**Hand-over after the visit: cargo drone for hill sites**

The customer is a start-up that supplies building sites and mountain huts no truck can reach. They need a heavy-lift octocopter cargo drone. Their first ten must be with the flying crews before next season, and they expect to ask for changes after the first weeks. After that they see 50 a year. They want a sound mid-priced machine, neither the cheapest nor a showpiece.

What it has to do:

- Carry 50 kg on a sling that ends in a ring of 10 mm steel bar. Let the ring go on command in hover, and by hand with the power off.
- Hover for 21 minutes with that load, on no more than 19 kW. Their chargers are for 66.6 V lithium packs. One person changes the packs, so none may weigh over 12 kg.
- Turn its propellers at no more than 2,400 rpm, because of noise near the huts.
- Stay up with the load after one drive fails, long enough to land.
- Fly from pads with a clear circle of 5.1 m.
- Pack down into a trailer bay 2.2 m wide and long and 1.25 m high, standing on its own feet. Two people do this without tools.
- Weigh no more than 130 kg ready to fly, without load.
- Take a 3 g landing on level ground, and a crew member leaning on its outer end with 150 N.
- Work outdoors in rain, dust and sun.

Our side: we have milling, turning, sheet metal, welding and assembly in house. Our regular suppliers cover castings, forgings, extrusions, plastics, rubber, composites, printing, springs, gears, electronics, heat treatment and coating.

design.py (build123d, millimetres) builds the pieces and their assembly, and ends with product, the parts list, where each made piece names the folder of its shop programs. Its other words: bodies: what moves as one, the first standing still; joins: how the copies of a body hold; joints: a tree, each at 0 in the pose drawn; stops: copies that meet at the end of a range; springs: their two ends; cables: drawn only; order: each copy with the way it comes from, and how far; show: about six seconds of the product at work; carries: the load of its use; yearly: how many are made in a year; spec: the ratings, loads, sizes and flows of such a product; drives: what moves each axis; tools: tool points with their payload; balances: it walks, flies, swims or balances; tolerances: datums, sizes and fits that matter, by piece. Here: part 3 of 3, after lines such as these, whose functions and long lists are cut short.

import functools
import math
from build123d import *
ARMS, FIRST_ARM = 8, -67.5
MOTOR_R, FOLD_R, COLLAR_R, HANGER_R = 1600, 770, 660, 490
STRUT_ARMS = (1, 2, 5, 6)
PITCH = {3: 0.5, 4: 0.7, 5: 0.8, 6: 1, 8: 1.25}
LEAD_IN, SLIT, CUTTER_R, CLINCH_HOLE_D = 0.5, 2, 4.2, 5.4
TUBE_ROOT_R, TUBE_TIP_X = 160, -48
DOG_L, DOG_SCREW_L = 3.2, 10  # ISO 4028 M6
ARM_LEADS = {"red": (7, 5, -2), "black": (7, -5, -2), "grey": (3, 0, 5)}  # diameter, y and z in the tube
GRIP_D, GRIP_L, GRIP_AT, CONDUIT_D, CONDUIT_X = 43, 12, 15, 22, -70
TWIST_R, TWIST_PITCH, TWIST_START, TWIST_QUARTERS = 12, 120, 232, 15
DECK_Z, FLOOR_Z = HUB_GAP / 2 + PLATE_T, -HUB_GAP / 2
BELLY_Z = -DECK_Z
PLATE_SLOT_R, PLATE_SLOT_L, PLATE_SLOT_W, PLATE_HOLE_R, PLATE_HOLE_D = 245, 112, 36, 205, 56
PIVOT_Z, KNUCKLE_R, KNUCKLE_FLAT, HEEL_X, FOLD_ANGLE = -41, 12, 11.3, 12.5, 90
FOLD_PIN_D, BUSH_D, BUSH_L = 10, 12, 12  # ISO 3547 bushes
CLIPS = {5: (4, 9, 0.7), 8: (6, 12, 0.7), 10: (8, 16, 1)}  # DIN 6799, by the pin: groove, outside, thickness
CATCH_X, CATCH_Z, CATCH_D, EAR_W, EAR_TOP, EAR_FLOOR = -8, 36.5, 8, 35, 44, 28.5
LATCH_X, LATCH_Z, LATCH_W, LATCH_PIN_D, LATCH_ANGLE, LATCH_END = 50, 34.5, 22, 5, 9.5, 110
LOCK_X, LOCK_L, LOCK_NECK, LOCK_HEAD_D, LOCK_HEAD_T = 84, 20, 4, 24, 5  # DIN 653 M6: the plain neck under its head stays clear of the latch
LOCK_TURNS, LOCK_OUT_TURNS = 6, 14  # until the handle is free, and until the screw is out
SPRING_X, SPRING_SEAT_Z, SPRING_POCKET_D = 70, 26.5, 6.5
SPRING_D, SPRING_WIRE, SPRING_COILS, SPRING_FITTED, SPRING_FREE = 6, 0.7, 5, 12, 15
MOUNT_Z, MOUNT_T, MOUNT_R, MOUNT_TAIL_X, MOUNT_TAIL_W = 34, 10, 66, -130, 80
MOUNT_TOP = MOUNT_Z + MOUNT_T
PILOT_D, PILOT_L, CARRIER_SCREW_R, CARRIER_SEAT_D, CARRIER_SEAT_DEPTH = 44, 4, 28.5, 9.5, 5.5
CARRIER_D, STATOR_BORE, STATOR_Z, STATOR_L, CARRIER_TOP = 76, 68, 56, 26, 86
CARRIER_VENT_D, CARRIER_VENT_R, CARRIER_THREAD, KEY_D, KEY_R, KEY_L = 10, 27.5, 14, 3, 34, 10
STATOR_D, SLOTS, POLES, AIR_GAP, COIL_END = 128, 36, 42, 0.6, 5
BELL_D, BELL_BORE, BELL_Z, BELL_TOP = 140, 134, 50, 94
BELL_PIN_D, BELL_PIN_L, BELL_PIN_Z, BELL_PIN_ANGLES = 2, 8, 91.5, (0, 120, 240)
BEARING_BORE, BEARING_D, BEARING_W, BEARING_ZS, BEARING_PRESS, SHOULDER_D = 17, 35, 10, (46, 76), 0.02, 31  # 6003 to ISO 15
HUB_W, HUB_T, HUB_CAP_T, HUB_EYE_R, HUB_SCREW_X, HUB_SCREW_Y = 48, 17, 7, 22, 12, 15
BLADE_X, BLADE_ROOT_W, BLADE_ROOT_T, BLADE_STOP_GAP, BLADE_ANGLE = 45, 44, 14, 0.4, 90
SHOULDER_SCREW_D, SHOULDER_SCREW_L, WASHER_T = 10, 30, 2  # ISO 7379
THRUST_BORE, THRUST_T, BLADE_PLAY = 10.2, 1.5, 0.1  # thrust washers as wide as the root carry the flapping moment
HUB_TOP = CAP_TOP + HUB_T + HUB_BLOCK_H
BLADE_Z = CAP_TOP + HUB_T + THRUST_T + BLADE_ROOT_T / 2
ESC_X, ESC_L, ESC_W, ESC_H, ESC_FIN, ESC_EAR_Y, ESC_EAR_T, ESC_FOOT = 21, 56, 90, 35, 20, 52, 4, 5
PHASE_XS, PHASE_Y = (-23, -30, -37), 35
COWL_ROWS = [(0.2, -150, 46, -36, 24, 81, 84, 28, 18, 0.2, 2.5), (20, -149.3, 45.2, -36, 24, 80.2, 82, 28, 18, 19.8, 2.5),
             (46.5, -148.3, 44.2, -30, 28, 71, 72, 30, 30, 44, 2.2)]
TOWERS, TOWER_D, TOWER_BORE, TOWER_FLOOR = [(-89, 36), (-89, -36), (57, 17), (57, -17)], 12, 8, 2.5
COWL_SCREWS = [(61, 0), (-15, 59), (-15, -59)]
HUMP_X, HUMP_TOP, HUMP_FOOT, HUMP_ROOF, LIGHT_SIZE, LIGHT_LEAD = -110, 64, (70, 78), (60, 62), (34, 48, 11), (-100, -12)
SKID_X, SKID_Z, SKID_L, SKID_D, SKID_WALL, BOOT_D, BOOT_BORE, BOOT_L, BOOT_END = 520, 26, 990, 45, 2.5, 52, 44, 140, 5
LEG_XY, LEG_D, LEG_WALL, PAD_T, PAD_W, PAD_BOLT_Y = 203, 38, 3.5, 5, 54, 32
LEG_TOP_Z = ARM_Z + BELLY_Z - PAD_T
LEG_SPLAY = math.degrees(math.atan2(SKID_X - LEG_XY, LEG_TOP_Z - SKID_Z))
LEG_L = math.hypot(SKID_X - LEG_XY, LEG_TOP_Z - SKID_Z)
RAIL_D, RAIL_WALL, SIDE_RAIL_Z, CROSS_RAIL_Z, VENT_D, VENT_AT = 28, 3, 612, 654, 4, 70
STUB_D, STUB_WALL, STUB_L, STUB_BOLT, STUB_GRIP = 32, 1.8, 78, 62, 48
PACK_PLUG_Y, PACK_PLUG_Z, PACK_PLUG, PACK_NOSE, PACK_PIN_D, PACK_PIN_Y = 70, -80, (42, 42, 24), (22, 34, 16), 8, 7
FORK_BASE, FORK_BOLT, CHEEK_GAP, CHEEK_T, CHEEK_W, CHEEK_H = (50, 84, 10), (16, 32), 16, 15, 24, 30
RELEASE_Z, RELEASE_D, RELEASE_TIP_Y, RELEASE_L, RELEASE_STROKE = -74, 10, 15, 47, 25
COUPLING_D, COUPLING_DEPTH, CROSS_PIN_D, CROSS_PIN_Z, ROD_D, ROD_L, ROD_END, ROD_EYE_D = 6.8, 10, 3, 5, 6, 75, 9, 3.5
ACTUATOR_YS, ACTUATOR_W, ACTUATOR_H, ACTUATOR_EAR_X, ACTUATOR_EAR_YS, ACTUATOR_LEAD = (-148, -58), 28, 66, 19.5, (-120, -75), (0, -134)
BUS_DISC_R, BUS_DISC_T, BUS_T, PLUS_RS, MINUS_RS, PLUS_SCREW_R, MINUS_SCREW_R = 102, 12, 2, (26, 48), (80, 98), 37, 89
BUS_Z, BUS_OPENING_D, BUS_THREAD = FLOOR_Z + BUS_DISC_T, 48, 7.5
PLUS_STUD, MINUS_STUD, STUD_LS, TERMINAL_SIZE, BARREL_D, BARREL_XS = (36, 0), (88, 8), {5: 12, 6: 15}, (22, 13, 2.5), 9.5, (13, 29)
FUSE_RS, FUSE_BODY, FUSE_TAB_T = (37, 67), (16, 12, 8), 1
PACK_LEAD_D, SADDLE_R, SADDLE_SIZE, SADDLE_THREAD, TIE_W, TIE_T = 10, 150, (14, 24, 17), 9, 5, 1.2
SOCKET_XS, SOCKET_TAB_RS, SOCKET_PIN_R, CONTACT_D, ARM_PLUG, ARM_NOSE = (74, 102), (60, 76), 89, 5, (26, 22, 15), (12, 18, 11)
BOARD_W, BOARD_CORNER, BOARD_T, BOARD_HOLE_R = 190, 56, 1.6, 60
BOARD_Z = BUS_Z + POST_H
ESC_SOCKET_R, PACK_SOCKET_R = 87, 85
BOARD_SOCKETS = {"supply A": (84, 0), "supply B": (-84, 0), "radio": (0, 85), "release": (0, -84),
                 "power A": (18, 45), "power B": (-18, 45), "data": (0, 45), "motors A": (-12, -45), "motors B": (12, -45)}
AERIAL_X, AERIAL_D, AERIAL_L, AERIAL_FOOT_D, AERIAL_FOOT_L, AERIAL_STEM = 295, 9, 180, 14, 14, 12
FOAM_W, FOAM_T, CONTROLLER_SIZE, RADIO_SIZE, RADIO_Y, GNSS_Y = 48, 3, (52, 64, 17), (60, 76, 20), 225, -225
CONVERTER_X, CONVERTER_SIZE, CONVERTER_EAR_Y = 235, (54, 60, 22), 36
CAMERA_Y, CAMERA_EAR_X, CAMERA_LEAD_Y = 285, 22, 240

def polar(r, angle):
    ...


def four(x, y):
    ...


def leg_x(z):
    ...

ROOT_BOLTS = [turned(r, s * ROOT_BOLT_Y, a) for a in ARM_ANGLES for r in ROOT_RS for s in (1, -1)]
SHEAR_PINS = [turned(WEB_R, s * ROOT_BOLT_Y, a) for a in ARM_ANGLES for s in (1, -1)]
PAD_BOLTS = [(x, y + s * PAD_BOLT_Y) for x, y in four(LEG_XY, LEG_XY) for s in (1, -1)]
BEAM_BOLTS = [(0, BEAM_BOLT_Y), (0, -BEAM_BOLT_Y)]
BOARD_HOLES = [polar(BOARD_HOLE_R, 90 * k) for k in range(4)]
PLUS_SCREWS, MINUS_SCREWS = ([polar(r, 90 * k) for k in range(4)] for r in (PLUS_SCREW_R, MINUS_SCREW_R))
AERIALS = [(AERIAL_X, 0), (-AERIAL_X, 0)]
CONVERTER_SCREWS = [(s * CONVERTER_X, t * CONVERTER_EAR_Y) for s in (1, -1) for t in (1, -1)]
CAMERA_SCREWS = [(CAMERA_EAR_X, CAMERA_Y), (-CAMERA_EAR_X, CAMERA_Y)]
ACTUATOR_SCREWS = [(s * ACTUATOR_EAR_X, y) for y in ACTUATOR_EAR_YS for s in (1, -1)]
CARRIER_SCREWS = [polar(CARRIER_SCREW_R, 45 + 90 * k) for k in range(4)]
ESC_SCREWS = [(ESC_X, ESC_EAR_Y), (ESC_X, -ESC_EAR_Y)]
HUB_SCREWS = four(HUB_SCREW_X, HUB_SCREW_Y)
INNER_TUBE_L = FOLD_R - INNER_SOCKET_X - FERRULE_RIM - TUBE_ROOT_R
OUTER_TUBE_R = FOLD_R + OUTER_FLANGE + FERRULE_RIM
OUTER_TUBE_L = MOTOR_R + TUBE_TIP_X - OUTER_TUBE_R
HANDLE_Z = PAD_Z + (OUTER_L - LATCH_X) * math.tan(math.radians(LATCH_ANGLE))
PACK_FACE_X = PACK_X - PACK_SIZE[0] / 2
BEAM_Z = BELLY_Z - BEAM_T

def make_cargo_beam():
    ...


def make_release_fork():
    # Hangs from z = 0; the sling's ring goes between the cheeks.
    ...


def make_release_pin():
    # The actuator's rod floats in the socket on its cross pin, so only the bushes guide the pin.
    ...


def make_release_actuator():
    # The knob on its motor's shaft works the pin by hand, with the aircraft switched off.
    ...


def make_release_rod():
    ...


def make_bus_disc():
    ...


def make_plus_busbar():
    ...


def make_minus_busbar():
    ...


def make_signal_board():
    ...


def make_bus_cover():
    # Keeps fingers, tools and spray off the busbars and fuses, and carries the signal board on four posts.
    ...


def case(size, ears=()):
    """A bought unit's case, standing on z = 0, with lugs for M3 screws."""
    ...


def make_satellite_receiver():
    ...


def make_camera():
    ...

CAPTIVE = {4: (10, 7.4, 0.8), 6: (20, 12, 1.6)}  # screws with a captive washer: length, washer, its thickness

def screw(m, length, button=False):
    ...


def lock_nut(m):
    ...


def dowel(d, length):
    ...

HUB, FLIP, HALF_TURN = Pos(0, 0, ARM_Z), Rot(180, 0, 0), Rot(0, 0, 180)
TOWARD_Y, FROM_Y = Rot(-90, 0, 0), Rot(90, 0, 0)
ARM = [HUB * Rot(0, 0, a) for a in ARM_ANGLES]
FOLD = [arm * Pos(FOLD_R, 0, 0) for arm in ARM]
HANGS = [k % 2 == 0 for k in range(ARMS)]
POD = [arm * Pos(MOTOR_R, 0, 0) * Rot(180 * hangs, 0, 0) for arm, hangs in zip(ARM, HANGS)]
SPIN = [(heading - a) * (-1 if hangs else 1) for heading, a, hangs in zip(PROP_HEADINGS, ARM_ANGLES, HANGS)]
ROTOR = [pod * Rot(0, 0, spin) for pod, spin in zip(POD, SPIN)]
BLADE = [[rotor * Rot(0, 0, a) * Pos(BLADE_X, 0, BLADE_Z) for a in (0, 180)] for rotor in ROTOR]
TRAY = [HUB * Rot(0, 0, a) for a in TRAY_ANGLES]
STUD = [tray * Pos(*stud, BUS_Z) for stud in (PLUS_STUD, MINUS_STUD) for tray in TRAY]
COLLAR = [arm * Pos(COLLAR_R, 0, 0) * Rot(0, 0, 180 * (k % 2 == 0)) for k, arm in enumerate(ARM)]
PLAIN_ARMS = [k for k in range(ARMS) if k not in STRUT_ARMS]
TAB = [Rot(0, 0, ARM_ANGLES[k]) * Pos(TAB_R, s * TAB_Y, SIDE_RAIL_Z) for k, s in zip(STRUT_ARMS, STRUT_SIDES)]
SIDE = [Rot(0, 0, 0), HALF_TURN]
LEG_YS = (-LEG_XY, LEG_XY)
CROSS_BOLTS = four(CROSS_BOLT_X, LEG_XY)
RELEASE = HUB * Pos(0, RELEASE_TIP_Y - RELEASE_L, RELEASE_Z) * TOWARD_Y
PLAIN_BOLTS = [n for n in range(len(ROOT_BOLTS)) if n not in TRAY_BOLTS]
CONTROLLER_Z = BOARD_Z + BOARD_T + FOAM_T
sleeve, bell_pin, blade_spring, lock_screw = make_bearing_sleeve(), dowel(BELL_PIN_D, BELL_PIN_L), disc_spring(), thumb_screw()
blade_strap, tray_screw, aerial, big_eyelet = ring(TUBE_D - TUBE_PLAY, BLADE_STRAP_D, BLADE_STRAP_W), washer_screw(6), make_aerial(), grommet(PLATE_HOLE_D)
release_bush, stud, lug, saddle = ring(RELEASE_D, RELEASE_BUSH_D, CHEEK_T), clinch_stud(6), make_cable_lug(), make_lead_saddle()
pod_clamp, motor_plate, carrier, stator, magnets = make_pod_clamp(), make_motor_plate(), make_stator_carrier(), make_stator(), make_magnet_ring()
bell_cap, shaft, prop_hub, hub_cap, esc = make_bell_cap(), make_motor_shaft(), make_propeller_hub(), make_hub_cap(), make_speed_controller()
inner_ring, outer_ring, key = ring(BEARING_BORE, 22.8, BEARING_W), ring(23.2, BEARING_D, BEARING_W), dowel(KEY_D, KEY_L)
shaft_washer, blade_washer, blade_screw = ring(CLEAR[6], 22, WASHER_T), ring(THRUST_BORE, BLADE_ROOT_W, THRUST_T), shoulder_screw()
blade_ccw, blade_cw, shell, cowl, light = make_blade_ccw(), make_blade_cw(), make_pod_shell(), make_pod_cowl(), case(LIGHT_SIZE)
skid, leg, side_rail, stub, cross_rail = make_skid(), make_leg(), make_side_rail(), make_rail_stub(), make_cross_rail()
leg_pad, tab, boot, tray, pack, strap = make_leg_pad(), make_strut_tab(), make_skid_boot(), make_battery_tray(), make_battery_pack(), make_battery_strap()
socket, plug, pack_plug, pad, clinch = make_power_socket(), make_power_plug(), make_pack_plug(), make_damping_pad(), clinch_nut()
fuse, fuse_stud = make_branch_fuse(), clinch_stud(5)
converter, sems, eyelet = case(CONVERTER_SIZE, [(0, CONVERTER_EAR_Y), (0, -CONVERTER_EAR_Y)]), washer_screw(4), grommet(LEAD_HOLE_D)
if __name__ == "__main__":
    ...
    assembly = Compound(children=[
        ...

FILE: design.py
        *[pod * Pos(x, y, MOUNT_Z + CARRIER_SEAT_DEPTH) * FLIP * screw(5, 16) for pod in POD for x, y in CARRIER_SCREWS],  # Carrier screw, thread lock
        *[pod * stator for pod in POD],  # Stator
        *[pod * Pos(KEY_R, 0, STATOR_Z + STATOR_L - KEY_L) * key for pod in POD],  # Stator key
        *[pod * Pos(0, 0, z) * outer_ring for pod in POD for z in BEARING_ZS],  # Bearing outer ring
        *[pod * Pos(0, 0, z) * inner_ring for pod in POD for z in BEARING_ZS],  # Bearing inner ring
        *[pod * Pos(0, 0, BEARING_ZS[0] + BEARING_W) * sleeve for pod in POD],  # Bearing sleeve
        *[rotor * magnets for rotor in ROTOR],  # Magnet ring
        *[rotor * bell_cap for rotor in ROTOR],  # Bell cap
        *[rotor * Rot(0, 0, a) * Pos(BELL_D / 2, 0, BELL_PIN_Z) * Rot(0, -90, 0) * bell_pin for rotor in ROTOR for a in BELL_PIN_ANGLES],  # Bell pin
        *[rotor * shaft for rotor in ROTOR],  # Motor shaft
        *[rotor * Pos(0, 0, BEARING_ZS[0] - WASHER_T) * shaft_washer for rotor in ROTOR],  # Shaft washer
        *[rotor * Pos(0, 0, BEARING_ZS[0] - WASHER_T) * FLIP * screw(6, 16) for rotor in ROTOR],  # Shaft screw, thread lock
        *[rotor * prop_hub for rotor in ROTOR],  # Propeller hub
        *[rotor * hub_cap for rotor in ROTOR],  # Hub cap
        *[rotor * Pos(x, y, HUB_TOP + HUB_CAP_T) * screw(6, 55) for rotor in ROTOR for x, y in HUB_SCREWS],  # Hub screw, thread lock
        *[place * Pos(0, 0, HUB_TOP + HUB_CAP_T - BLADE_Z) * blade_screw for pair in BLADE for place in pair],  # Blade screw
        *[place * Pos(0, 0, z) * blade_washer for pair in BLADE for place in pair for z in (-BLADE_ROOT_T / 2 - THRUST_T, BLADE_ROOT_T / 2)],  # Blade washer
        *[place * Pos(0, 0, BLADE_ROOT_T / 2 + THRUST_T) * blade_spring for pair in BLADE for place in pair],  # Disc spring
        *[place * FLIP * blade_cw for pair in BLADE[0::2] for place in pair],  # Blade CW
        *[place * blade_ccw for pair in BLADE[1::2] for place in pair],  # Blade CCW
        *[pod * esc for pod in POD],  # Speed controller
        *[pod * Pos(x, y, MOUNT_Z - ESC_FOOT - ESC_EAR_T) * FLIP * screw(4, 16) for pod in POD for x, y in ESC_SCREWS],  # Controller screw, thread lock
        *[pod * shell for pod in POD],  # Pod shell
        *[pod * Pos(x, y, MOUNT_Z - TOWER_FLOOR) * FLIP * sems for pod in POD for x, y in TOWERS],  # Shell screw
        *[pod * cowl for pod in POD],  # Pod cowl
        *[pod * Pos(x, y, COWL_ROWS[-1][0]) * sems for pod in POD for x, y in COWL_SCREWS],  # Cowl screw
        *[pod * Pos(HUMP_X, 0, HUMP_TOP) * light for pod in POD],  # Arm light
        *[side * Pos(SKID_X, 0, SKID_Z) * Rot(0, 0, 90) * skid for side in SIDE],  # Skid
        *[side * Pos(SKID_X, s * SKID_L / 2, SKID_Z) * Rot(s * 90, 0, 0) * boot for side in SIDE for s in (1, -1)],  # Skid boot
        *[side * Pos(SKID_X, y, SKID_Z) * Rot(0, -90 - LEG_SPLAY, 0) * TOWARD_Y * leg for side in SIDE for y in LEG_YS],  # Leg
        *[side * Pos(leg_x(SIDE_RAIL_Z), 0, SIDE_RAIL_Z) * Rot(0, -LEG_SPLAY, 0) * Rot(0, 0, 90) * side_rail for side in SIDE],  # Side rail
        *[side * Pos(leg_x(CROSS_RAIL_Z), y, CROSS_RAIL_Z) * HALF_TURN * stub for side in SIDE for y in LEG_YS],  # Rail stub
        *[side * Pos(LEG_XY, y, LEG_TOP_Z) * leg_pad for side in SIDE for y in LEG_YS],  # Leg pad
        *[place * FROM_Y * tab for place in TAB],  # Strut tab
        *[Pos(0, y, CROSS_RAIL_Z) * cross_rail for y in LEG_YS],  # Cross rail
        *[Pos(x, y, CROSS_RAIL_Z + STUB_D / 2) * screw(5, 40) for x, y in CROSS_BOLTS],  # Rail bolt
        *[Pos(x, y, CROSS_RAIL_Z - STUB_D / 2) * FLIP * lock_nut(5) for x, y in CROSS_BOLTS],  # Rail nut
        *[Pos(x, y, LEG_TOP_Z) * FLIP * screw(6, 20) for x, y in PAD_BOLTS],  # Pad screw, thread lock
        *[place * tray for place in TRAY],  # Battery tray
        *[place * pack for place in TRAY],  # Battery pack
        *[place * strap for place in TRAY],  # Battery strap
        HUB * Pos(0, 0, BEAM_Z) * make_cargo_beam(),  # Cargo beam-1
        *[HUB * Pos(x, y, BEAM_Z) * FLIP * screw(6, 25) for x, y in BEAM_BOLTS],  # Beam screw, thread lock
        HUB * Pos(0, 0, BEAM_Z) * make_release_fork(),  # Release fork-1
        *[HUB * Pos(x, y, BEAM_Z - FORK_BASE[2]) * FLIP * screw(8, 20) for x, y in four(*FORK_BOLT)],  # Fork screw, thread lock
        *[HUB * Pos(0, s * CHEEK_GAP / 2, RELEASE_Z) * Rot(-90 * s, 0, 0) * release_bush for s in (1, -1)],  # Release bush
        RELEASE * make_release_pin(),  # Release pin-1
        RELEASE * Pos(0, RELEASE_D / 2, CROSS_PIN_Z) * FROM_Y * dowel(CROSS_PIN_D, RELEASE_D),  # Cross pin-1
        RELEASE * make_release_rod(),  # Release rod-1
        HUB * make_release_actuator(),  # Release actuator-1
        *[HUB * Pos(x, y, BEAM_Z - ESC_EAR_T) * FLIP * screw(4, 12) for x, y in ACTUATOR_SCREWS],  # Actuator screw, thread lock
        HUB * Pos(0, 0, FLOOR_Z) * make_bus_disc(),  # Bus disc-1
        HUB * Pos(0, 0, BUS_Z) * make_plus_busbar(),  # Plus busbar-1
        HUB * Pos(0, 0, BUS_Z) * make_minus_busbar(),  # Minus busbar-1
        *[HUB * Pos(x, y, BUS_Z + BUS_T) * screw(4, 8, True) for x, y in PLUS_SCREWS + MINUS_SCREWS],  # Busbar screw, thread lock
        *[place * stud for place in STUD],  # Busbar stud
        *[place * Pos(0, 0, BUS_T) * lug for place in STUD],  # Cable lug
        *[place * Pos(0, 0, BUS_T + TERMINAL_SIZE[2]) * lock_nut(6) for place in STUD],  # Lug nut
        *[place * Pos(SADDLE_R, 0, FLOOR_Z) * saddle for place in TRAY],  # Lead saddle
        *[place * Pos(SADDLE_R, 0, BELLY_Z) * FLIP * screw(4, 10, True) for place in TRAY],  # Saddle screw, thread lock
        *[arm * Pos(0, 0, BUS_Z + BUS_T) * socket for arm in ARM],  # Power socket
        *[arm * Pos(FUSE_RS[0], 0, BUS_Z) * fuse_stud for arm in ARM],  # Fuse stud
        *[arm * Pos(sum(FUSE_RS) / 2, 0, BUS_Z + BUS_T) * fuse for arm in ARM],  # Branch fuse
        *[arm * Pos(r, 0, BUS_Z + BUS_T + FUSE_TAB_T) * lock_nut(5) for arm in ARM for r in FUSE_RS],  # Fuse nut
        *[arm * Pos(SOCKET_XS[1], 0, BUS_Z + BUS_T + ARM_PLUG[2] / 2) * plug for arm in ARM],  # Power plug
        *[place * Pos(PACK_FACE_X, PACK_PLUG_Y, PACK_PLUG_Z) * HALF_TURN * pack_plug for place in TRAY],  # Pack plug
        HUB * Pos(0, 0, BOARD_Z) * make_signal_board(),  # Signal board-1
        HUB * Pos(0, 0, BUS_Z) * make_bus_cover(),  # Bus cover-1
        *[HUB * Pos(x, y, BOARD_Z + BOARD_T) * screw(3, 40) for x, y in BOARD_HOLES],  # Board screw, thread lock
        *[HUB * Pos(0, y, z) * pad for y, z in ((0, BOARD_Z + BOARD_T), (RADIO_Y, DECK_Z), (GNSS_Y, DECK_Z))],  # Damping pad
        HUB * Pos(0, 0, CONTROLLER_Z) * case(CONTROLLER_SIZE),  # Flight controller-1
        HUB * Pos(0, RADIO_Y, DECK_Z + FOAM_T) * case(RADIO_SIZE),  # Radio-1
        *[HUB * Pos(x, y, BELLY_Z) * aerial for x, y in AERIALS],  # Aerial
        *[HUB * Pos(x, y, FLOOR_Z) * lock_nut(6) for x, y in AERIALS],  # Aerial nut
        HUB * Pos(0, GNSS_Y, DECK_Z + FOAM_T) * make_satellite_receiver(),  # Satellite receiver-1
        *[HUB * Pos(s * CONVERTER_X, 0, FLOOR_Z) * converter for s in (1, -1)],  # Converter
        *[HUB * Pos(x, y, FLOOR_Z + 3) * screw(3, 6) for x, y in CONVERTER_SCREWS],  # Converter screw, thread lock
        HUB * Pos(0, CAMERA_Y, BELLY_Z) * Rot(0, 180, 0) * make_camera(),  # Camera-1
        *[HUB * Pos(x, y, BELLY_Z - 3) * FLIP * screw(3, 6) for x, y in CAMERA_SCREWS],  # Camera screw, thread lock
    ])


# Assembly, joints and wiring. Copies are numbered arm by arm.


def one(name, k):
    return f"{name}-{k + 1}"


def of(name, k, count):
    return [one(name, k * count + n) for n in range(count)]


def at(place, x=0, y=0, z=0):
    return [round(v, 3) for v in (place * Pos(x, y, z)).position]


def way(place, x=0, y=0, z=0):
    return [round(v, 6) for v in ((place * Pos(x, y, z)).position - place.position).normalized()]


def put(copies, place, direction, travel):
    return {"put": [copies] if isinstance(copies, str) else copies, "from": way(place, *direction), "travel": travel}


def led_in(copy, place, *moves):
    return {"put": [copy], "path": [[round(v, 3) for v in (place * Pos(*move)).position - place.position] for move in moves]}


def group(name, first, steps):
    return {"group": name, "steps": [{"put": [first]}, *steps]}


UP, DOWN, OUT, IN, LEFT, RIGHT = (0, 0, 1), (0, 0, -1), (1, 0, 0), (-1, 0, 0), (0, 1, 0), (0, -1, 0)
EVERY_ARM = range(ARMS)


def blades(k):
    return of("Blade CW" if HANGS[k] else "Blade CCW", k // 2, 2)


def collar_of(k):
    return one("Strut collar", STRUT_ARMS.index(k)) if k in STRUT_ARMS else one("Brace collar", PLAIN_ARMS.index(k))


def side_frame(n):
    along_leg = (SKID_X - LEG_XY) / -LEG_L, 0, (LEG_TOP_Z - SKID_Z) / LEG_L
    return group(f"side frame {n + 1}", one("Skid", n), [
        put(of("Leg", n, 2), SIDE[n], along_leg, 40), put(one("Side rail", n), SIDE[n], along_leg, 380),
        put(of("Rail stub", n, 2), SIDE[n], IN, 40), put(of("Strut tab", n, 2), HUB, UP, 20), put(of("Leg pad", n, 2), HUB, UP, 20),
        put(one("Skid boot", 2 * n), SIDE[n], LEFT, BOOT_L + 10), put(one("Skid boot", 2 * n + 1), SIDE[n], RIGHT, BOOT_L + 10)])


def inner_arm(k):
    arm, (root, tip, _, _) = ARM[k], of("Tube ferrule", k, 4)
    screws = [one("Root screw, thread lock", len(ROOT_BOLTS) + n) for n, bolt in enumerate(PLAIN_BOLTS) if bolt // 4 == k]
    return [group(f"inner arm {k + 1}", one("Inner tube", k), [
        put(root, arm, IN, 40), put(tip, arm, OUT, 40), put(one("Inner hinge half", k), arm, OUT, 70), put(one("Locating pin", 2 * k + 1), arm, DOWN, 10),
        put(one("Catch pin", k), arm, LEFT, 50), put(one("Catch clip", k), arm, UP, 20),
        put(collar_of(k), arm, IN, 540), put(one("Tray hanger", k), arm, IN, 360), put(of("Root block", k, 2), arm, IN, 180), put(one("Locating pin", 2 * k), arm, UP, 10),
        put(one("Root web", 2 * k), arm, LEFT, 25), put(one("Root web", 2 * k + 1), arm, RIGHT, 25), put(one("Lead grip", 2 * k), arm, IN, 35)]),
        put(f"@inner arm {k + 1}", arm, UP, 90), put(screws, arm, DOWN, 25)]

def outer_arm(k):
    pod, arm, (_, _, root, tip) = POD[k], ARM[k], of("Tube ferrule", k, 4)
    return [
        group(f"bell {k + 1}", one("Bell cap", k), [
            put(one("Motor shaft", k), pod, UP, 70), put(one("Magnet ring", k), pod, DOWN, 60),
            *[put(pin, ROTOR[k] * Rot(0, 0, a), OUT, 12) for pin, a in zip(of("Bell pin", k, 3), BELL_PIN_ANGLES)]]),
        group(f"pod {k + 1}", one("Motor plate", k), [
            put(one("Pod cowl", k), pod, UP, 60), put(of("Cowl screw", k, 3), pod, UP, 15), put(one("Arm light", k), pod, UP, 15),
            put(one("Stator carrier", k), pod, UP, 30), put(of("Carrier screw, thread lock", k, 4), pod, DOWN, 25),
            put([one("Bearing outer ring", 2 * k), one("Bearing inner ring", 2 * k)], pod, DOWN, 30), put(one("Bearing sleeve", k), pod, UP, 35),
            put([one("Bearing outer ring", 2 * k + 1), one("Bearing inner ring", 2 * k + 1)], pod, UP, 20),
            put(one("Stator", k), pod, UP, 50), put(one("Stator key", k), pod, UP, 20),
            put(f"@bell {k + 1}", pod, UP, 60), put(one("Shaft washer", k), pod, DOWN, 20), put(one("Shaft screw, thread lock", k), pod, DOWN, 35),
            put(one("Speed controller", k), pod, DOWN, 45), put(of("Controller screw, thread lock", k, 2), pod, DOWN, 70),
            put(of("Pod clamp", k, 2), pod, DOWN, 45), put(of("Pod clamp screw, thread lock", k, 4), pod, DOWN, 70)]),
        group(f"outer arm {k + 1}", one("Outer tube", k), [
            put(root, arm, IN, 40), put(tip, arm, OUT, 40), put(one("Lead grip", 2 * k + 1), arm, IN, 35), put(one("Outer hinge half", k), arm, IN, 90),
            put(one("Locating screw, thread lock", 2 * k), arm, UP, 15), put(of("Pinch screw, thread lock", k, 2), arm, LEFT, 30),
            put(one("Fold bush", 2 * k), arm, LEFT, 35), put(one("Fold bush", 2 * k + 1), arm, RIGHT, 35)]),
        put(f"@outer arm {k + 1}", arm, OUT, 40), put(one("Fold pin", k), arm, LEFT, 60), put(one("Fold clip", k), arm, DOWN, 20),
        put(one("Latch spring", k), arm, UP, 15), put(one("Latch", k), arm, UP, 30), put(one("Latch pin", k), arm, LEFT, 35), put(one("Latch clip", k), arm, UP, 15),
        put(one("Lock screw", k), arm, UP, 20), {"put": [one("Blade strap", k)], "in_place": "wound"},
        put(f"@pod {k + 1}", arm, OUT, 130), put(one("Locating screw, thread lock", 2 * k + 1), pod, DOWN, 15), put(one("Pod shell", k), pod, DOWN, 90), put(of("Shell screw", k, 4), pod, DOWN, 100),
        put(one("Propeller hub", k), pod, UP, 15), put(of("Blade washer", k, 4)[0::2], pod, UP, 25), put(blades(k), pod, UP, 25),
        put(of("Blade washer", k, 4)[1::2], pod, UP, 10), put(of("Disc spring", k, 2), pod, UP, 10), put(one("Hub cap", k), pod, UP, 15),
        put(of("Hub screw, thread lock", k, 4), pod, UP, 60), put(of("Blade screw", k, 2), pod, UP, 50)]


def strut_steps(n, k):
    return [put(one("Strut", n), COLLAR[k], LEFT, 60), put([one("Strut screw, thread lock", n), one("Strut bolt", n)], COLLAR[k], LEFT, 35),
            put(one("Strut nut", n), COLLAR[k], RIGHT, 20)]


ORDER = [
    side_frame(0), side_frame(1), {"put": ["@side frame 1"]}, put(of("Cross rail", 0, 2), HUB, IN, 60), put("@side frame 2", HUB, IN, 60),
    put(of("Rail bolt", 0, 4), HUB, UP, 55), put(of("Rail nut", 0, 4), HUB, DOWN, 20),
    put("Lower plate-1", HUB, UP, 20), put(of("Grommet", 0, 2) + of("Pack lead grommet", 0, 4), HUB, UP, 10),
    put(of("Standoff", 0, 10), HUB, UP, 20), put(of("Pad screw, thread lock", 0, 8), HUB, DOWN, 25),
    {"group": "actuator", "steps": [{"put": ["Release actuator-1", "Release rod-1"]}, put("Release pin-1", HUB, LEFT, 15), put("Cross pin-1", HUB, DOWN, 15)]},
    group("release", "Cargo beam-1", [
        put("Release fork-1", HUB, DOWN, 20), put("Release bush-1", HUB, LEFT, 20), put("Release bush-2", HUB, RIGHT, 20), put(of("Fork screw, thread lock", 0, 4), HUB, DOWN, 55),
        put("@actuator", HUB, RIGHT, 60), put(of("Actuator screw, thread lock", 0, 4), HUB, DOWN, 80)]),
    put("@release", HUB, DOWN, 20), put(of("Beam screw, thread lock", 0, 2), HUB, DOWN, 35),
    put("Camera-1", HUB, DOWN, 20), put(of("Camera screw, thread lock", 0, 2), HUB, DOWN, 40),
    put(of("Aerial", 0, 2), HUB, DOWN, 20), put(of("Aerial nut", 0, 2), HUB, UP, 20),
    group("minus ring", "Minus busbar-1", [put(of("Busbar stud", 1, 4), HUB, DOWN, 20), put(of("Power socket", 0, ARMS), HUB, UP, 15)]),
    group("plus ring", "Plus busbar-1", [put(of("Busbar stud", 0, 4) + of("Fuse stud", 0, ARMS), HUB, DOWN, 20)]),
    put("Bus disc-1", HUB, UP, 20), put("@minus ring", HUB, UP, 70), put("@plus ring", HUB, UP, 70), put(of("Busbar screw, thread lock", 0, 8), HUB, UP, 25),
    put(of("Branch fuse", 0, ARMS), HUB, UP, 20), put(of("Fuse nut", 0, 2 * ARMS), HUB, UP, 20),
    put(of("Cable lug", 0, 8), HUB, UP, 20), put(of("Lug nut", 0, 8), HUB, UP, 20), put(of("Lead saddle", 0, 4), HUB, UP, 20), put(of("Saddle screw, thread lock", 0, 4), HUB, DOWN, 15),
    put("Bus cover-1", HUB, UP, 60), put("Signal board-1", HUB, UP, 40), put(of("Board screw, thread lock", 0, 4), HUB, UP, 45),
    put("Damping pad-1", HUB, UP, 30), put("Flight controller-1", HUB, UP, 30),
    put(of("Converter", 0, 2), HUB, UP, 70), put(of("Converter screw, thread lock", 0, 4), HUB, UP, 30),
    *[step for k in EVERY_ARM for step in inner_arm(k)],
    *[put(one("Battery tray", n), place, OUT, 420) for n, place in enumerate(TRAY)],
    put(of("Tray screw, thread lock", 0, ARMS), HUB, UP, 30), put(of("Tray screw, thread lock", 1, ARMS), HUB, DOWN, 30),
    group("top", "Top plate-1", [put(of("Clinch nut", 0, 4), HUB, DOWN, 10)]), put("@top", HUB, UP, 20),
    put(of("Standoff screw, thread lock", 0, 10) + of("Root screw, thread lock", 0, len(ROOT_BOLTS)), HUB, UP, 25),
    put(of("Shear pin", 0, len(SHEAR_PINS)), HUB, UP, 80),  # their holes are reamed to size through the closed hub
    put(of("Ring brace", 0, ARMS), HUB, UP, 50), put(of("Brace screw, thread lock", 0, 16), HUB, UP, 20),
    *[put(one("Collar screw, thread lock", n), COLLAR[k], LEFT, 30) for n, k in enumerate(PLAIN_ARMS)],
    *[step for n, k in enumerate(STRUT_ARMS) for step in strut_steps(n, k)],
    *[step for k in EVERY_ARM for step in outer_arm(k)],
    *[led_in(one("Power plug", k), ARM[k], (ARM_NOSE[0] + 2, 0, 0), (0, 0, 22), (-10, 0, 0), (0, 0, 60)) for k in EVERY_ARM],
    put(["Damping pad-2", "Damping pad-3"], HUB, UP, 15), put(["Radio-1", "Satellite receiver-1"], HUB, UP, 15),
    put("Canopy-1", HUB, UP, 100), put(of("Canopy screw", 0, 4), HUB, UP, 30),
    put(of("Battery pack", 0, 4), HUB, UP, 180), {"put": of("Battery strap", 0, 4), "in_place": "threaded"},
    *[led_in(one("Pack plug", n), place, (-5 * PACK_NOSE[0], 0, 0), (0, 0, -100)) for n, place in enumerate(TRAY)],
]

BODIES, JOINTS, STOPS, SPRINGS, DRIVES, JOINS, PARKED = {"frame": []}, [], [], [], [], [], {}
for k in EVERY_ARM:
    n = k + 1
    BODIES[f"arm {n}"] = [*of("Tube ferrule", k, 4)[2:], one("Lead grip", 2 * k + 1), *[copy for name, count in {
        "Locating screw, thread lock": 2, "Blade strap": 1,
        "Outer hinge half": 1, "Fold bush": 2, "Latch spring": 1, "Pinch screw, thread lock": 2, "Outer tube": 1, "Pod clamp": 2, "Pod clamp screw, thread lock": 4,
        "Motor plate": 1, "Stator carrier": 1, "Carrier screw, thread lock": 4, "Stator": 1, "Stator key": 1, "Bearing outer ring": 2, "Speed controller": 1,
        "Controller screw, thread lock": 2, "Pod shell": 1, "Shell screw": 4, "Pod cowl": 1, "Cowl screw": 3, "Arm light": 1}.items() for copy in of(name, k, count)]]
    BODIES[f"latch {n}"] = [one("Latch", k), one("Latch pin", k), one("Latch clip", k)]
    BODIES[f"lock {n}"] = [one("Lock screw", k)]
    BODIES[f"rotor {n}"] = [copy for name, count in {
        "Magnet ring": 1, "Bell cap": 1, "Bell pin": 3, "Motor shaft": 1, "Bearing inner ring": 2, "Bearing sleeve": 1, "Shaft washer": 1, "Shaft screw, thread lock": 1,
        "Propeller hub": 1, "Hub cap": 1, "Hub screw, thread lock": 4, "Blade screw": 2, "Blade washer": 4, "Disc spring": 2}.items() for copy in of(name, k, count)]
    # Before an arm is folded, its hub is turned across it, and its blades are laid back along it and tied to it with their strap.
    unlocked = {f"lock {n}": 360 * LOCK_TURNS}
    parked = {**unlocked, f"latch {n}": LATCH_ANGLE, f"rotor {n}": (270 - SPIN[k]) % 360 - 180, f"blade {n}a": 75, f"blade {n}b": -75}
    PARKED.update(parked)
    JOINTS += [
        {"name": f"fold {n}", "type": "hinge", "on": "frame", "moves": f"arm {n}", "at": at(FOLD[k], z=PIVOT_Z), "axis": way(FOLD[k], *LEFT),
         "range": [0, FOLD_ANGLE], "after": parked, "holds_by": [one("Latch", k), one("Catch pin", k)]},
        {"name": f"latch {n}", "type": "hinge", "on": f"arm {n}", "moves": f"latch {n}", "at": at(FOLD[k], LATCH_X, 0, LATCH_Z), "axis": way(FOLD[k], *LEFT),
         "range": [0, LATCH_ANGLE], "after": unlocked},
        {"name": f"lock {n}", "type": "screw", "on": f"latch {n}", "moves": f"lock {n}", "at": at(FOLD[k], LOCK_X, 0, HANDLE_Z), "axis": way(FOLD[k], *UP),
         "pitch": PITCH[6], "range": [0, 360 * LOCK_OUT_TURNS], "comes_out": True},
        {"name": f"rotor {n}", "type": "hinge", "on": f"arm {n}", "moves": f"rotor {n}", "at": at(POD[k], z=STATOR_Z), "axis": way(POD[k], *UP)}]
    for letter, copy, place, washer in zip("ab", blades(k), BLADE[k], of("Blade washer", k, 4)[1::2]):
        BODIES[f"blade {n}{letter}"] = [copy]
        JOINTS.append({"name": f"blade {n}{letter}", "type": "hinge", "on": f"rotor {n}", "moves": f"blade {n}{letter}", "at": at(place), "axis": way(place, *UP),
                       "range": [-BLADE_ANGLE, BLADE_ANGLE], "holds_by": [washer, copy]})
    STOPS += [{"joint": f"fold {n}", "at": angle, "between": [one("Outer hinge half", k), one("Inner hinge half", k)]} for angle in (0, FOLD_ANGLE)]
    STOPS += [{"joint": f"latch {n}", "at": 0, "between": [one("Latch", k), one("Catch pin", k)]},
              {"joint": f"latch {n}", "at": LATCH_ANGLE, "between": [one("Latch", k), one("Outer hinge half", k)]},
              {"joint": f"lock {n}", "at": 0, "between": [one("Lock screw", k), one("Outer hinge half", k)]}]
    SPRINGS.append({"copy": one("Latch spring", k), "from": [f"arm {n}", at(FOLD[k], SPRING_X, 0, SPRING_SEAT_Z)],
                    "to": [f"latch {n}", at(FOLD[k], SPRING_X, 0, SPRING_SEAT_Z + SPRING_FITTED)]})
    DRIVES.append({"joint": f"rotor {n}", "by": [one("Stator", k), one("Magnet ring", k)], "rated": 14, "peak": 36, "speed": 14400, "brake": False})
    inner, outer = one("Inner tube", k), one("Outer tube", k)
    JOINS += [
        *[[clamp, inner, "clamp"] for clamp in (one("Tray hanger", k), collar_of(k))],
        *[[root, held, "glue"] for root in of("Root block", k, 2) for held in (inner, *of("Root web", k, 2))],
        *[[pin, held, "press"] for pin, web in zip(of("Shear pin", k, 2), of("Root web", k, 2)) for held in (web, "Top plate-1", "Lower plate-1")],
        *[[pin, held, "press"] for pin, held in zip(of("Locating pin", k, 2), (one("Root block", 2 * k), one("Inner hinge half", k)))],
        *[[grip, held, "press"] for grip, held in zip(of("Lead grip", k, 2), of("Tube ferrule", k, 4)[0::2])],
        [one("Blade strap", k), outer, "tie"],
        *[[clamp, outer, "clamp"] for clamp in (*of("Pod clamp", k, 2), one("Outer hinge half", k))],
        [one("Inner hinge half", k), inner, "glue"], *[[piece, held, "glue"] for piece, held in zip(of("Tube ferrule", k, 4), (inner, inner, outer, outer))],
        *[[one(f"{name} clip", k), one(f"{name} pin", k), "snap"] for name in ("Fold", "Catch", "Latch")],
        *[[piece, one("Outer hinge half", k), "press"] for piece in of("Fold bush", k, 2)],
        [one("Stator", k), one("Stator carrier", k), "glue"],
        [one("Stator key", k), one("Stator carrier", k), "glue"],
        *[[piece, one("Stator carrier", k), "press"] for piece in of("Bearing outer ring", k, 2)],  # with retaining compound, which holds them when the carrier is hot
        *[[piece, one("Motor shaft", k), "press"] for piece in (*of("Bearing inner ring", k, 2), one("Bell cap", k))],
        [one("Magnet ring", k), one("Bell cap", k), "glue"], *[[pin, one("Bell cap", k), "press"] for pin in of("Bell pin", k, 3)],
        [one("Arm light", k), one("Pod cowl", k), "glue"],
        [one("Fuse stud", k), "Plus busbar-1", "press"], [one("Power socket", k), "Minus busbar-1", "solder"],
        [one("Power plug", k), one("Power socket", k), "snap"]]
for n in range(4):  # the landing gear's welds are TIG fillets
    JOINS += [[one("Leg", n), other, "weld"] for other in (one("Skid", n // 2), one("Side rail", n // 2), one("Rail stub", n), one("Leg pad", n))]
    JOINS += [[one("Strut tab", n), one("Side rail", n // 2), "weld"], [one("Skid boot", n), one("Skid", n // 2), "press"],
              [one("Clinch nut", n), "Top plate-1", "press"], [one("Busbar stud", n), "Plus busbar-1", "press"], [one("Busbar stud", n + 4), "Minus busbar-1", "press"],
              [one("Pack plug", n), one("Battery pack", n), "snap"],
              *[[one("Battery strap", n), one(held, n), "tie"] for held in ("Battery pack", "Battery tray")]]  # closed by hook and loop
for n, pair in enumerate([("Signal board-1", "Flight controller-1"), ("Top plate-1", "Radio-1"), ("Top plate-1", "Satellite receiver-1")]):
    JOINS += [[one("Damping pad", n), copy, "glue"] for copy in pair]
JOINS += [["Cross pin-1", "Release pin-1", "press"], *[[bush, "Release fork-1", "press"] for bush in of("Release bush", 0, 2)]]
BODIES["release pin"] = ["Release pin-1", "Cross pin-1", "Release rod-1"]
JOINTS.append({"name": "release", "type": "slide", "on": "frame", "moves": "release pin", "at": at(RELEASE), "axis": [0, -1, 0], "range": [0, RELEASE_STROKE]})
# With 50 kg on a dry steel ring the pin needs about 310 N. The actuator has no brake, but its screw locks itself
DRIVES.append({"joint": "release", "by": ["Release actuator-1", "Release rod-1"], "rated": 700, "peak": 900, "speed": 20, "brake": True})

# Rails
#   66.6 V: four packs of 30 Ah in parallel, each on a 150 A plug and 25 mm2 leads; 71 A each in loaded hover at the 108 kg allowed, 84 A at the 126 kg drawn, 300 A for seconds.
#           A pack's own switch is open until it is plugged in and its button is held; it precharges the bus, and one button switches all four over CAN.
#   66.6 V: a 150 A fuse, a socket and two 10 mm2 silicone leads to each speed controller; 36 A in hover at the 108 kg allowed; at the 126 kg drawn 42 A, and about 120 A to land with one drive out; 150 A for seconds.
#           Three phase leads go on to the stator: at 0.212 N m/A, 66 A give the rated torque and 170 A the peak.
#   12 V, 10 A: two fused converters, whose leads are soldered to the busbars, joined by diodes on the signal board; for the radio (with the camera) and the release actuator.
#   5 V, 1 A, twice: a fuse, a regulator and a plug of its own to each of the flight controller's two supply inputs; the controller feeds the satellite receiver.
#   12 V, 0.2 A: from each speed controller to its arm light.
# Signals
#   Throttle: from the flight controller through a resistor and one shielded lead to each speed controller, which needs no encoder and no brake.
#           The eight lines leave the controller on two plugs, each with four rotors that balance.
#   Charge: each pack reports cells, current and temperature over CAN, by a lead in its plug; each converter sends the bus voltage to its supply input.
#   Release: a servo pulse to the controller in the actuator, which stands still without one; its potentiometer reports back that the pin is home.
#   Stop: the transmitter's switch raises a line of the radio's own, which shorts all eight throttles and the release pulse, whatever the flight controller does.
#   A lost link or a low charge leaves the motors running, and starts a return or a landing.


def cable(d, colour, *points):
    return {"d": d, "finish": f"{colour} rubber", "through": [[body, at(place, *spot), way(place, *heading)] for body, place, spot, heading in points]}


def arm_cables(k):
    arm, fold, pod, body = ARM[k], FOLD[k], POD[k], f"arm {k + 1}"
    flip, esc_face, plug_z = (-1 if HANGS[k] else 1), ESC_X - ESC_L / 2, BUS_Z + BUS_T + ARM_PLUG[2] / 2
    root_grip, outer_grip = TUBE_ROOT_R + GRIP_AT, OUTER_TUBE_R - FOLD_R + GRIP_AT

    def along(y, z):  # between their two grips the leads are twisted into a loose coil: about 80 mm of slack, of which the fold takes up 55
        turns = [(TWIST_START + n * TWIST_PITCH / 4, math.degrees(math.atan2(z, y)) + 90 * (n + 1)) for n in range(TWIST_QUARTERS)]
        coil = [("frame", arm, (x, *polar(TWIST_R, a)), (TWIST_PITCH / math.tau, *polar(TWIST_R, a + 90))) for x, a in turns]
        return [*[("frame", arm, (x, y, z), OUT) for x in (root_grip, root_grip + GRIP_L)], *coil, ("frame", fold, (CONDUIT_X, y, z), OUT),
                *[(body, fold, (x, y, z), OUT) for x in (outer_grip, outer_grip + GRIP_L)],
                (body, pod, (TUBE_TIP_X - 20, y * flip, (z + 2) * flip), OUT), (body, pod, (esc_face, y * flip, (z + 2) * flip), OUT)]

    starts = {colour: [("frame", arm, (SOCKET_XS[1] + ARM_PLUG[0], y, plug_z), OUT)] for colour, (_, y, _) in ARM_LEADS.items()}
    starts["grey"] = [("frame", arm, (ESC_SOCKET_R, 0, BOARD_Z + BOARD_T), UP), ("frame", arm, (ESC_SOCKET_R + 16, 0, BOARD_Z + 20), OUT)]
    leads = [cable(d, colour, *starts[colour], *along(y, z)) for colour, (d, y, z) in ARM_LEADS.items()]
    # A corrugated conduit guards the leads across the fold, and pushes them back into the inner tube as the arm is raised.
    leads.append(cable(CONDUIT_D, "black", ("frame", fold, (CONDUIT_X, 0, 0), OUT), (body, fold, (outer_grip, 0, 0), OUT)))
    leads += [cable(5, "black", (body, pod, (x, PHASE_Y, STATOR_Z - COIL_END), DOWN), (body, pod, (x, PHASE_Y, MOUNT_Z - 3), DOWN),
                    (body, pod, (esc_face, PHASE_Y, MOUNT_Z - 3 + x - esc_face), OUT)) for x in PHASE_XS]
    light_way = [((*LIGHT_LEAD, HUMP_TOP), DOWN), ((*LIGHT_LEAD, MOUNT_TOP), DOWN), ((HUMP_X + 18, -14, 29), (1, -0.4, 0)), ((-76, -26, 25), (1, -1, -0.3)),
                 ((-58, -45, 20), OUT), ((esc_face, -35, 16), OUT)]
    leads += [cable(1.5, colour, *[(body, pod, (x, y + side, z), heading) for (x, y, z), heading in light_way]) for colour, side in (("red", 0.9), ("black", -0.9))]
    return leads


def hub_cables():
    def lead(d, colour, *points, place=HUB):
        return cable(d, colour, *[("frame", place, spot, heading) for spot, heading in points])

    def hanging(side, rise):  # a pack's leads go down through the plate, and hang in a bight that lets the plug out
        return [((PLATE_HOLE_R + rise, side, BELLY_Z), (0.6, 0.1, -0.8)), ((PLATE_HOLE_R + 24 + rise, 24 + side, PACK_PLUG_Z - 12 + rise / 2), (0.35, 0.7, -0.6)),
                ((PLATE_HOLE_R + 55, PACK_PLUG_Y - 10 + side, PACK_PLUG_Z - 16 + rise), (0.8, 0.5, 0.3)), ((PACK_FACE_X - PACK_PLUG[0], PACK_PLUG_Y + side, PACK_PLUG_Z + rise), OUT)]

    bus, board = BUS_Z + BUS_T, BOARD_Z + BOARD_T
    controller, radio, half = CONTROLLER_Z + 8, DECK_Z + FOAM_T + 10, CONTROLLER_SIZE[1] / 2
    saddle, barrel, leads = FLOOR_Z + SADDLE_SIZE[2] + PACK_LEAD_D / 2, bus + BARREL_D / 2 + LEAD_IN, []
    radio_end = RADIO_Y - RADIO_SIZE[1] / 2
    for place in TRAY:
        plus, minus = ([((SADDLE_R, s * PACK_LEAD_D / 2, saddle), OUT), *hanging(s * PACK_PIN_Y, 0)] for s in (-1, 1))
        leads.append(lead(PACK_LEAD_D, "red", ((PLUS_STUD[0] + BARREL_XS[1], PLUS_STUD[1], barrel), OUT), ((BUS_DISC_R + 4, -7, saddle), OUT), *plus, place=place))
        leads.append(lead(PACK_LEAD_D, "black", ((MINUS_STUD[0] + BARREL_XS[1], MINUS_STUD[1], barrel), OUT), *minus, place=place))
        leads.append(lead(3, "grey", ((PACK_SOCKET_R, 0, board), UP), ((PACK_SOCKET_R + 16, 0, board + 18), OUT), ((SADDLE_R + 10, 0, saddle + 9), OUT),
                          *hanging(0, 8), place=place))
    for s, place in ((1, HUB), (-1, HUB * HALF_TURN)):
        face = CONVERTER_X - CONVERTER_SIZE[0] / 2
        leads.append(lead(2.5, "red", ((face, 4, -18), IN), ((BUS_DISC_R, 6, bus + 7), IN), ((62, 7, bus + 5), IN), ((45, 4, bus + 1.2), (-1, -0.2, -0.2)), place=place))
        leads.append(lead(2.5, "black", ((face, -4, -18), IN), ((MINUS_SCREW_R + 3, -6, bus + 1.3), IN), place=place))
        leads.append(lead(4, "grey", ((face, 12, -15), IN), ((102, 0, board + 18), IN), ((*BOARD_SOCKETS["supply A"], board), DOWN), place=place))
        leads.append(lead(2.5, "black", ((s * AERIAL_X, 0, BELLY_Z + AERIAL_STEM), UP), ((s * (AERIAL_X - 25), 0, 5), (-s, 0, 0)), ((s * 150, 0, 22), (-s, 0, 0.1)),
                          ((s * 100, 40, 38), (-s, 1.2, 0.2)), ((s * 24, 150, radio), LEFT), ((s * 24, radio_end, radio), LEFT)))
    for name in ("power A", "power B", "data", "motors A", "motors B"):  # flat leads
        x, y = BOARD_SOCKETS[name]
        leads.append(lead(1.2, "grey", ((x, math.copysign(half, y), controller + 5), (0, y, 0)), ((x, y, board), DOWN)))
    return leads + [
        lead(3, "grey", ((*BOARD_SOCKETS["radio"], board), UP), ((0, 122, radio), LEFT), ((0, radio_end, radio), LEFT)),
        lead(3, "grey", ((11, half, controller + 4), LEFT), ((12, 115, radio), LEFT), ((12, radio_end, radio), LEFT)),
        lead(3, "grey", ((0, -half, controller), RIGHT), ((0, -115, radio - 3), RIGHT), ((0, GNSS_Y + 32, radio - 3), RIGHT)),
        lead(4, "grey", ((*BOARD_SOCKETS["release"], board), UP), ((0, -102, board + 18), RIGHT), ((*ACTUATOR_LEAD, -15), DOWN), ((*ACTUATOR_LEAD, BEAM_Z), DOWN)),
        lead(3, "grey", ((0, CAMERA_Y - 18, BELLY_Z - 20), RIGHT), ((0, CAMERA_LEAD_Y, BELLY_Z), UP), ((-10, 200, 0), RIGHT), ((-12, 135, 8), RIGHT),
             ((-12, 112, 30), UP), ((-12, 135, radio), LEFT), ((-12, radio_end, radio), LEFT))]


def made(folder, material, finish, **more):
    return {"folder": folder, "material": material, "finish": finish, **more}


def bought(name, finish, material, grams, **more):
    return {"bought": name, "finish": finish, "material": material, "grams": grams, **more}


def standard(name):
    return {"bought": name, "finish": "black zinc steel"}


def thread(m, start, end, male=True):
    return [{"male": male, "d": m, "pitch": PITCH[m], "from": [0, 0, start], "to": [0, 0, end]}]


AL, AL_STRONG = "aluminium 6061-T6", "aluminium 7075-T6"
ANODISED, BLACK, PLASTIC, CARBON = "#17181c anodised aluminium", "#17181c paint", "#16171b plastic", "#262932 plastic"
MOTOR = "frameless brushless outrunner motor 128 x 26, 36 slots 42 poles, 45 rpm/V, 66.6 V, 14 N m, sensorless"
ACTUATOR = "linear servo actuator 12 V 36 W, 700 N, 25 mm stroke, 20 mm/s, self-locking, with built-in driver, pulse input, position output and hand knob"
BEARING = "sealed ball bearing 6003-2RS C3, 17 x 35 x 10"
TURNS = 3 * 360

product = {
    "name": "Heavy-lift octocopter cargo drone",
    "yearly": 50,
    "pieces": {
        "Lower plate": made("lower_plate", AL_STRONG, ANODISED),
        "Top plate": made("top_plate", AL_STRONG, ANODISED),
        "Canopy": made("canopy", "ASA", "#2f4aa8 plastic"),
        "Standoff": made("standoff", AL, ANODISED),
        "Root block": made("root_block", AL, ANODISED),
        "Root web": made("root_web", AL, ANODISED),
        "Tube ferrule": made("tube_ferrule", AL, ANODISED),
        "Tray hanger": made("tray_hanger", AL, ANODISED),
        "Brace collar": made("brace_collar", AL, ANODISED),
        "Strut collar": made("strut_collar", AL, ANODISED),
        "Ring brace": made("ring_brace", AL, BLACK),
        "Strut": made("strut", AL, BLACK),
        "Inner hinge half": made("inner_hinge_half", AL_STRONG, ANODISED),
        "Outer hinge half": made("outer_hinge_half", AL_STRONG, ANODISED),
        "Fold pin": made("fold_pin", "stainless steel 420", "stainless steel"),
        "Catch pin": made("catch_pin", "stainless steel 420", "stainless steel"),
        "Latch pin": made("latch_pin", "stainless steel 420", "stainless steel"),
        "Latch": made("latch", "stainless steel 420", "blackened steel"),
        "Latch spring": made("latch_spring", "stainless steel 304", "stainless steel"),
        "Pod clamp": made("pod_clamp", AL, "#55585f anodised aluminium"),
        "Motor plate": made("motor_plate", AL, ANODISED),
        "Stator carrier": made("stator_carrier", AL, "aluminium"),
        "Bearing sleeve": made("bearing_sleeve", AL, "aluminium"),
        "Bell cap": made("bell_cap", AL, ANODISED),
        "Motor shaft": made("motor_shaft", "stainless steel 303", "stainless steel"),
        "Propeller hub": made("propeller_hub", AL_STRONG, ANODISED),
        "Hub cap": made("hub_cap", AL_STRONG, ANODISED),
        "Pod shell": made("pod_shell", "ASA", PLASTIC),
        "Pod cowl": made("pod_cowl", "ASA", PLASTIC),
        "Skid": made("skid", AL, BLACK),
        "Leg": made("leg", AL, BLACK),
        "Side rail": made("side_rail", AL, BLACK),
        "Rail stub": made("rail_stub", AL, BLACK),
        "Leg pad": made("leg_pad", AL, BLACK),
        "Strut tab": made("strut_tab", AL, BLACK),
        "Cross rail": made("cross_rail", AL, ANODISED),
        "Battery tray": made("battery_tray", "aluminium 5052-H32", BLACK),
        "Cargo beam": made("cargo_beam", AL, ANODISED),
        "Release fork": made("release_fork", AL_STRONG, ANODISED),
        "Release pin": made("release_pin", "stainless steel 420", "stainless steel"),
        "Bus disc": made("bus_disc", "phenolic laminate", "#6b4226 plastic"),
        "Plus busbar": made("plus_busbar", "copper", "tin"),
        "Minus busbar": made("minus_busbar", "copper", "tin"),
        "Signal board": made("signal_board", "FR4", "green plastic"),
        "Bus cover": made("bus_cover", "PA12", PLASTIC),
        "Damping pad": made("damping_pad", "foam", "grey foam"),
        "Inner tube": bought(f"roll-wrapped carbon fibre tube 50 x 44, ground and lacquered, {INNER_TUBE_L} long, cross-drilled", CARBON, "carbon fibre", 400),
        "Outer tube": bought(f"roll-wrapped carbon fibre tube 50 x 44, ground and lacquered, {OUTER_TUBE_L} long, cross-drilled", CARBON, "carbon fibre", 520),
        "Blade CW": bought("folding propeller blade 56 x 20 inch, clockwise, foam-cored carbon, bushed", "#474a57 plastic", "carbon fibre", 290),
        "Blade CCW": bought("folding propeller blade 56 x 20 inch, counter-clockwise, foam-cored carbon, bushed", "#474a57 plastic", "carbon fibre", 290),
        "Stator": bought(MOTOR, "copper", "electrical steel", 1150),
        "Magnet ring": bought(MOTOR, BLACK, "steel", 590),
        "Speed controller": bought("potted sensorless speed controller (ESC) 80 V, 100 A lasting and 200 A peak in the phases, with heat sink", "#3a3c42 paint", "aluminium", 380),
        "Arm light": bought("LED position light 12 V 2 W, sealed", "#c9ced4 plastic", "PC", 15),
        "Bearing outer ring": bought(BEARING, "steel", "bearing steel 100Cr6", 25),
        "Bearing inner ring": bought(BEARING, "steel", "bearing steel 100Cr6", 14),
        "Fold bush": bought("wrapped plain bush ISO 3547 10 x 12 x 12, PTFE-lined bronze", "bronze", "phosphor bronze", 3.5),
        "Release bush": bought("wrapped plain bush ISO 3547 10 x 12 x 15, PTFE-lined bronze", "bronze", "phosphor bronze", 4.3),
        "Bell pin": bought("coiled spring pin ISO 8750 2 x 8", "stainless steel", "stainless steel", 0.15),
        "Cross pin": bought("coiled spring pin ISO 8750 3 x 10", "stainless steel", "stainless steel", 0.4),
        "Shear pin": bought("slotted spring pin ISO 8752 8 x 70", "stainless steel", "stainless steel", 16),
        "Locating pin": bought("slotted spring pin ISO 8752 4 x 6", "stainless steel", "stainless steel", 0.4),
        "Locating screw, thread lock": bought("dog-point set screw ISO 4028 M6 x 10", "stainless steel", "stainless steel", 1.3, threads=thread(6, DOG_SCREW_L, DOG_L)),
        "Lock screw": bought("knurled thumb screw DIN 653 M6 x 20 with locking patch", "black zinc steel", "steel", 21, threads=thread(6, LOCK_L - LOCK_NECK, 0)),
        "Lead grip": bought("split cable sealing insert for a 40 mm bore and leads of 7, 7 and 3 mm, EPDM", "black rubber", "rubber EPDM", 16),
        "Blade strap": bought("hook-and-loop strap 20 x 800 for the folded blades, rolled round the tube in flight", PLASTIC, "fabric", 10, flexible=True),
        "Cable lug": bought("crimp ring terminal, tubular lug for 25 mm2 and M6, with heat-shrink sleeve", "tin", "copper", 12),
        "Branch fuse": bought("bolt-down fuse link 150 A, 100 V DC, two M5 at 30 mm", "#3b62c4 plastic", "copper", 10),
        "Lead saddle": bought("cable saddle with M4 brass insert and cable tie", PLASTIC, "PA6", 6, threads=thread(4, 0, SADDLE_THREAD, male=False)),
        "Skid boot": bought("rubber tube end sleeve 45 x 140, EPDM", "black rubber", "rubber EPDM", 95),
        "Battery pack": bought("lithium battery pack 18S 66.6 V 30 Ah with handle, protection board, fuse, thermistor, precharge switch, button and CAN gauge", PLASTIC, "PC", 10500),
        "Battery strap": bought("hook-and-loop webbing strap 30 x 800", "#4b4d55 plastic", "fabric", 30, flexible=True),
        "Power socket": bought("shrouded, keyed power socket, two poles, 110 A lasting, 180 A for 30 s", "#e0a400 plastic", "PA6", 24,
                               threads=[{"male": True, "d": 5, "pitch": PITCH[5], "from": [FUSE_RS[1], 0, 0], "to": [FUSE_RS[1], 0, STUD_LS[5] - BUS_T]}]),
        "Power plug": bought("shrouded, keyed, latching power plug, two poles, 110 A lasting, 180 A for 30 s", PLASTIC, "PA6", 18),
        "Pack plug": bought("touch-proof, keyed, latching battery plug, two poles and three data contacts, 150 A lasting, 350 A for 30 s", PLASTIC, "PA6", 70),
        "Flight controller": bought("flight controller 5 V 2.5 W with two supply inputs, CAN, two inertial units and barometer", "#8d9096 paint", "aluminium", 90),
        "Radio": bought("1.4 GHz data and video radio 12 V 8 W with a switched stop output", PLASTIC, "aluminium", 100),
        "Aerial": bought("1.4 GHz flexible dipole aerial with M6 bulkhead stem and coaxial lead", PLASTIC, "TPU", 22, threads=thread(6, 0, AERIAL_STEM)),
        "Satellite receiver": bought("GNSS receiver with compass 5 V 0.5 W", "white plastic", "ABS", 45),
        "Converter": bought("potted DC-DC converter 80 V to 12 V 10 A with input fuse and voltage sense output", "#8d9096 paint", "aluminium", 140),
        "Camera": bought("1080p camera 12 V 2 W, sealed, on a damped foot", PLASTIC, "aluminium", 50),
        "Release actuator": bought(ACTUATOR, PLASTIC, "aluminium", 360),
        "Release rod": bought(ACTUATOR, "stainless steel", "stainless steel", 17),
        "Blade screw": bought("shoulder screw ISO 7379 10 x 30 M8, thread lock", "black zinc steel", "steel", 33, threads=thread(8, -SHOULDER_SCREW_L, -SHOULDER_SCREW_L - 13)),
        **{name: bought("button-head screw ISO 7380 M4 x 10 with captive spring washer", "black zinc steel", "steel", 1.6,
                        threads=thread(4, 0, CAPTIVE[4][2] - CAPTIVE[4][0])) for name in ("Canopy screw", "Cowl screw", "Shell screw")},
        "Tray screw, thread lock": bought("button-head screw ISO 7380 M6 x 20 with captive washer 12 x 1.6", "black zinc steel", "steel", 6.8,
                                          threads=thread(6, 0, CAPTIVE[6][2] - CAPTIVE[6][0])),
        "Pack lead grommet": bought("push-in cable grommet 52 x 56 for 3 mm sheet, EPDM", "black rubber", "rubber EPDM", 4),
        "Grommet": bought("push-in cable grommet 8 x 12 for 3 mm sheet, EPDM", "black rubber", "rubber EPDM", 1),
        "Shaft washer": bought("washer ISO 7094 M6", "stainless steel", "stainless steel", 5),
        "Blade washer": bought("PTFE-faced steel thrust washer 10.2 x 44 x 1.5", "#8d9096 paint", "steel", 16),
        "Clinch nut": {"bought": "CLINCH M4"},
        "Disc spring": bought("disc spring DIN 2093 B 20, 20 x 10.2 x 0.8, stainless", "stainless steel", "stainless spring steel 301", 1.5, flexible=True),
        "Busbar stud": {"bought": "STUD M6x15"},
        "Fuse stud": {"bought": "STUD M5x12"},
        **{f"{name} clip": {"bought": f"DIN6799 {CLIPS[d][0]}", "finish": "stainless steel"} for name, d in (("Fold", FOLD_PIN_D), ("Catch", CATCH_D), ("Latch", LATCH_PIN_D))},
        "Stator key": {"bought": "ISO2338 3x10"},
        **{name: standard(size) for size, names in {
            "ISO4762 M3x6": ["Converter screw, thread lock", "Camera screw, thread lock"], "ISO4762 M3x40": ["Board screw, thread lock"],
            "ISO4762 M4x12": ["Actuator screw, thread lock"], "ISO4762 M4x16": ["Pinch screw, thread lock", "Controller screw, thread lock"],
            "ISO4762 M5x16": ["Carrier screw, thread lock"], "ISO4762 M5x40": ["Rail bolt"],
            "ISO4762 M5x60": ["Pod clamp screw, thread lock"], "ISO4762 M6x16": ["Shaft screw, thread lock"],
            "ISO4762 M6x20": ["Strut bolt", "Collar screw, thread lock", "Pad screw, thread lock"],
            "ISO4762 M6x25": ["Strut screw, thread lock", "Beam screw, thread lock"],
            "ISO4762 M6x55": ["Hub screw, thread lock"], "ISO4762 M8x20": ["Fork screw, thread lock"],
            "ISO7380 M4x8": ["Busbar screw, thread lock"], "ISO7380 M4x10": ["Saddle screw, thread lock"],
            "ISO7380 M6x12": ["Standoff screw, thread lock", "Brace screw, thread lock"], "ISO7380 M6x16": ["Root screw, thread lock"],
            "ISO7040 M5": ["Rail nut", "Fuse nut"], "ISO7040 M6": ["Strut nut", "Lug nut", "Aerial nut"]}.items() for name in names},
    },
    "bodies": BODIES,
    "joins": JOINS,
    "joints": JOINTS,
    "stops": STOPS,
    "springs": SPRINGS,
    "drives": DRIVES,
    "cables": [*[lead for k in EVERY_ARM for lead in arm_cables(k)], *hub_cables()],
    "order": ORDER,
    "tolerances": {"together": [["Root web", "Top plate"], ["Root web", "Lower plate"]]},
    "tools": [{"on": "Release pin-1", "at": at(HUB, z=RELEASE_Z), "payload_kg": 50}],
    "carries": [{"on": ["Release pin-1"], "newtons": 490}],
    "balances": True,  # it flies
    "show": [
        {"move": {f"rotor {k + 1}": TURNS for k in EVERY_ARM}, "seconds": 2, "steady": True},
        {"move": {**{f"rotor {k + 1}": 2 * TURNS for k in EVERY_ARM}, "release": RELEASE_STROKE}, "seconds": 2, "steady": True},
        {"move": {f"lock {k + 1}": 360 * LOCK_TURNS for k in EVERY_ARM}, "seconds": 0.5},
        {"move": {name: value + 2 * TURNS * name.startswith("rotor") for name, value in PARKED.items()}, "seconds": 1},
        {"move": {f"fold {k + 1}": FOLD_ANGLE for k in EVERY_ARM}, "seconds": 1.5}],
    "spec": {"grams": 108000, "volts": 66.6, "watts": 19000, "run_hours": 0.35, "rpm": 2400, "use": "outdoor, vehicle",
             "loads": [{"on": "Propeller hub-2", "newtons": 560, "way": [0, 0, 1]}]},
}
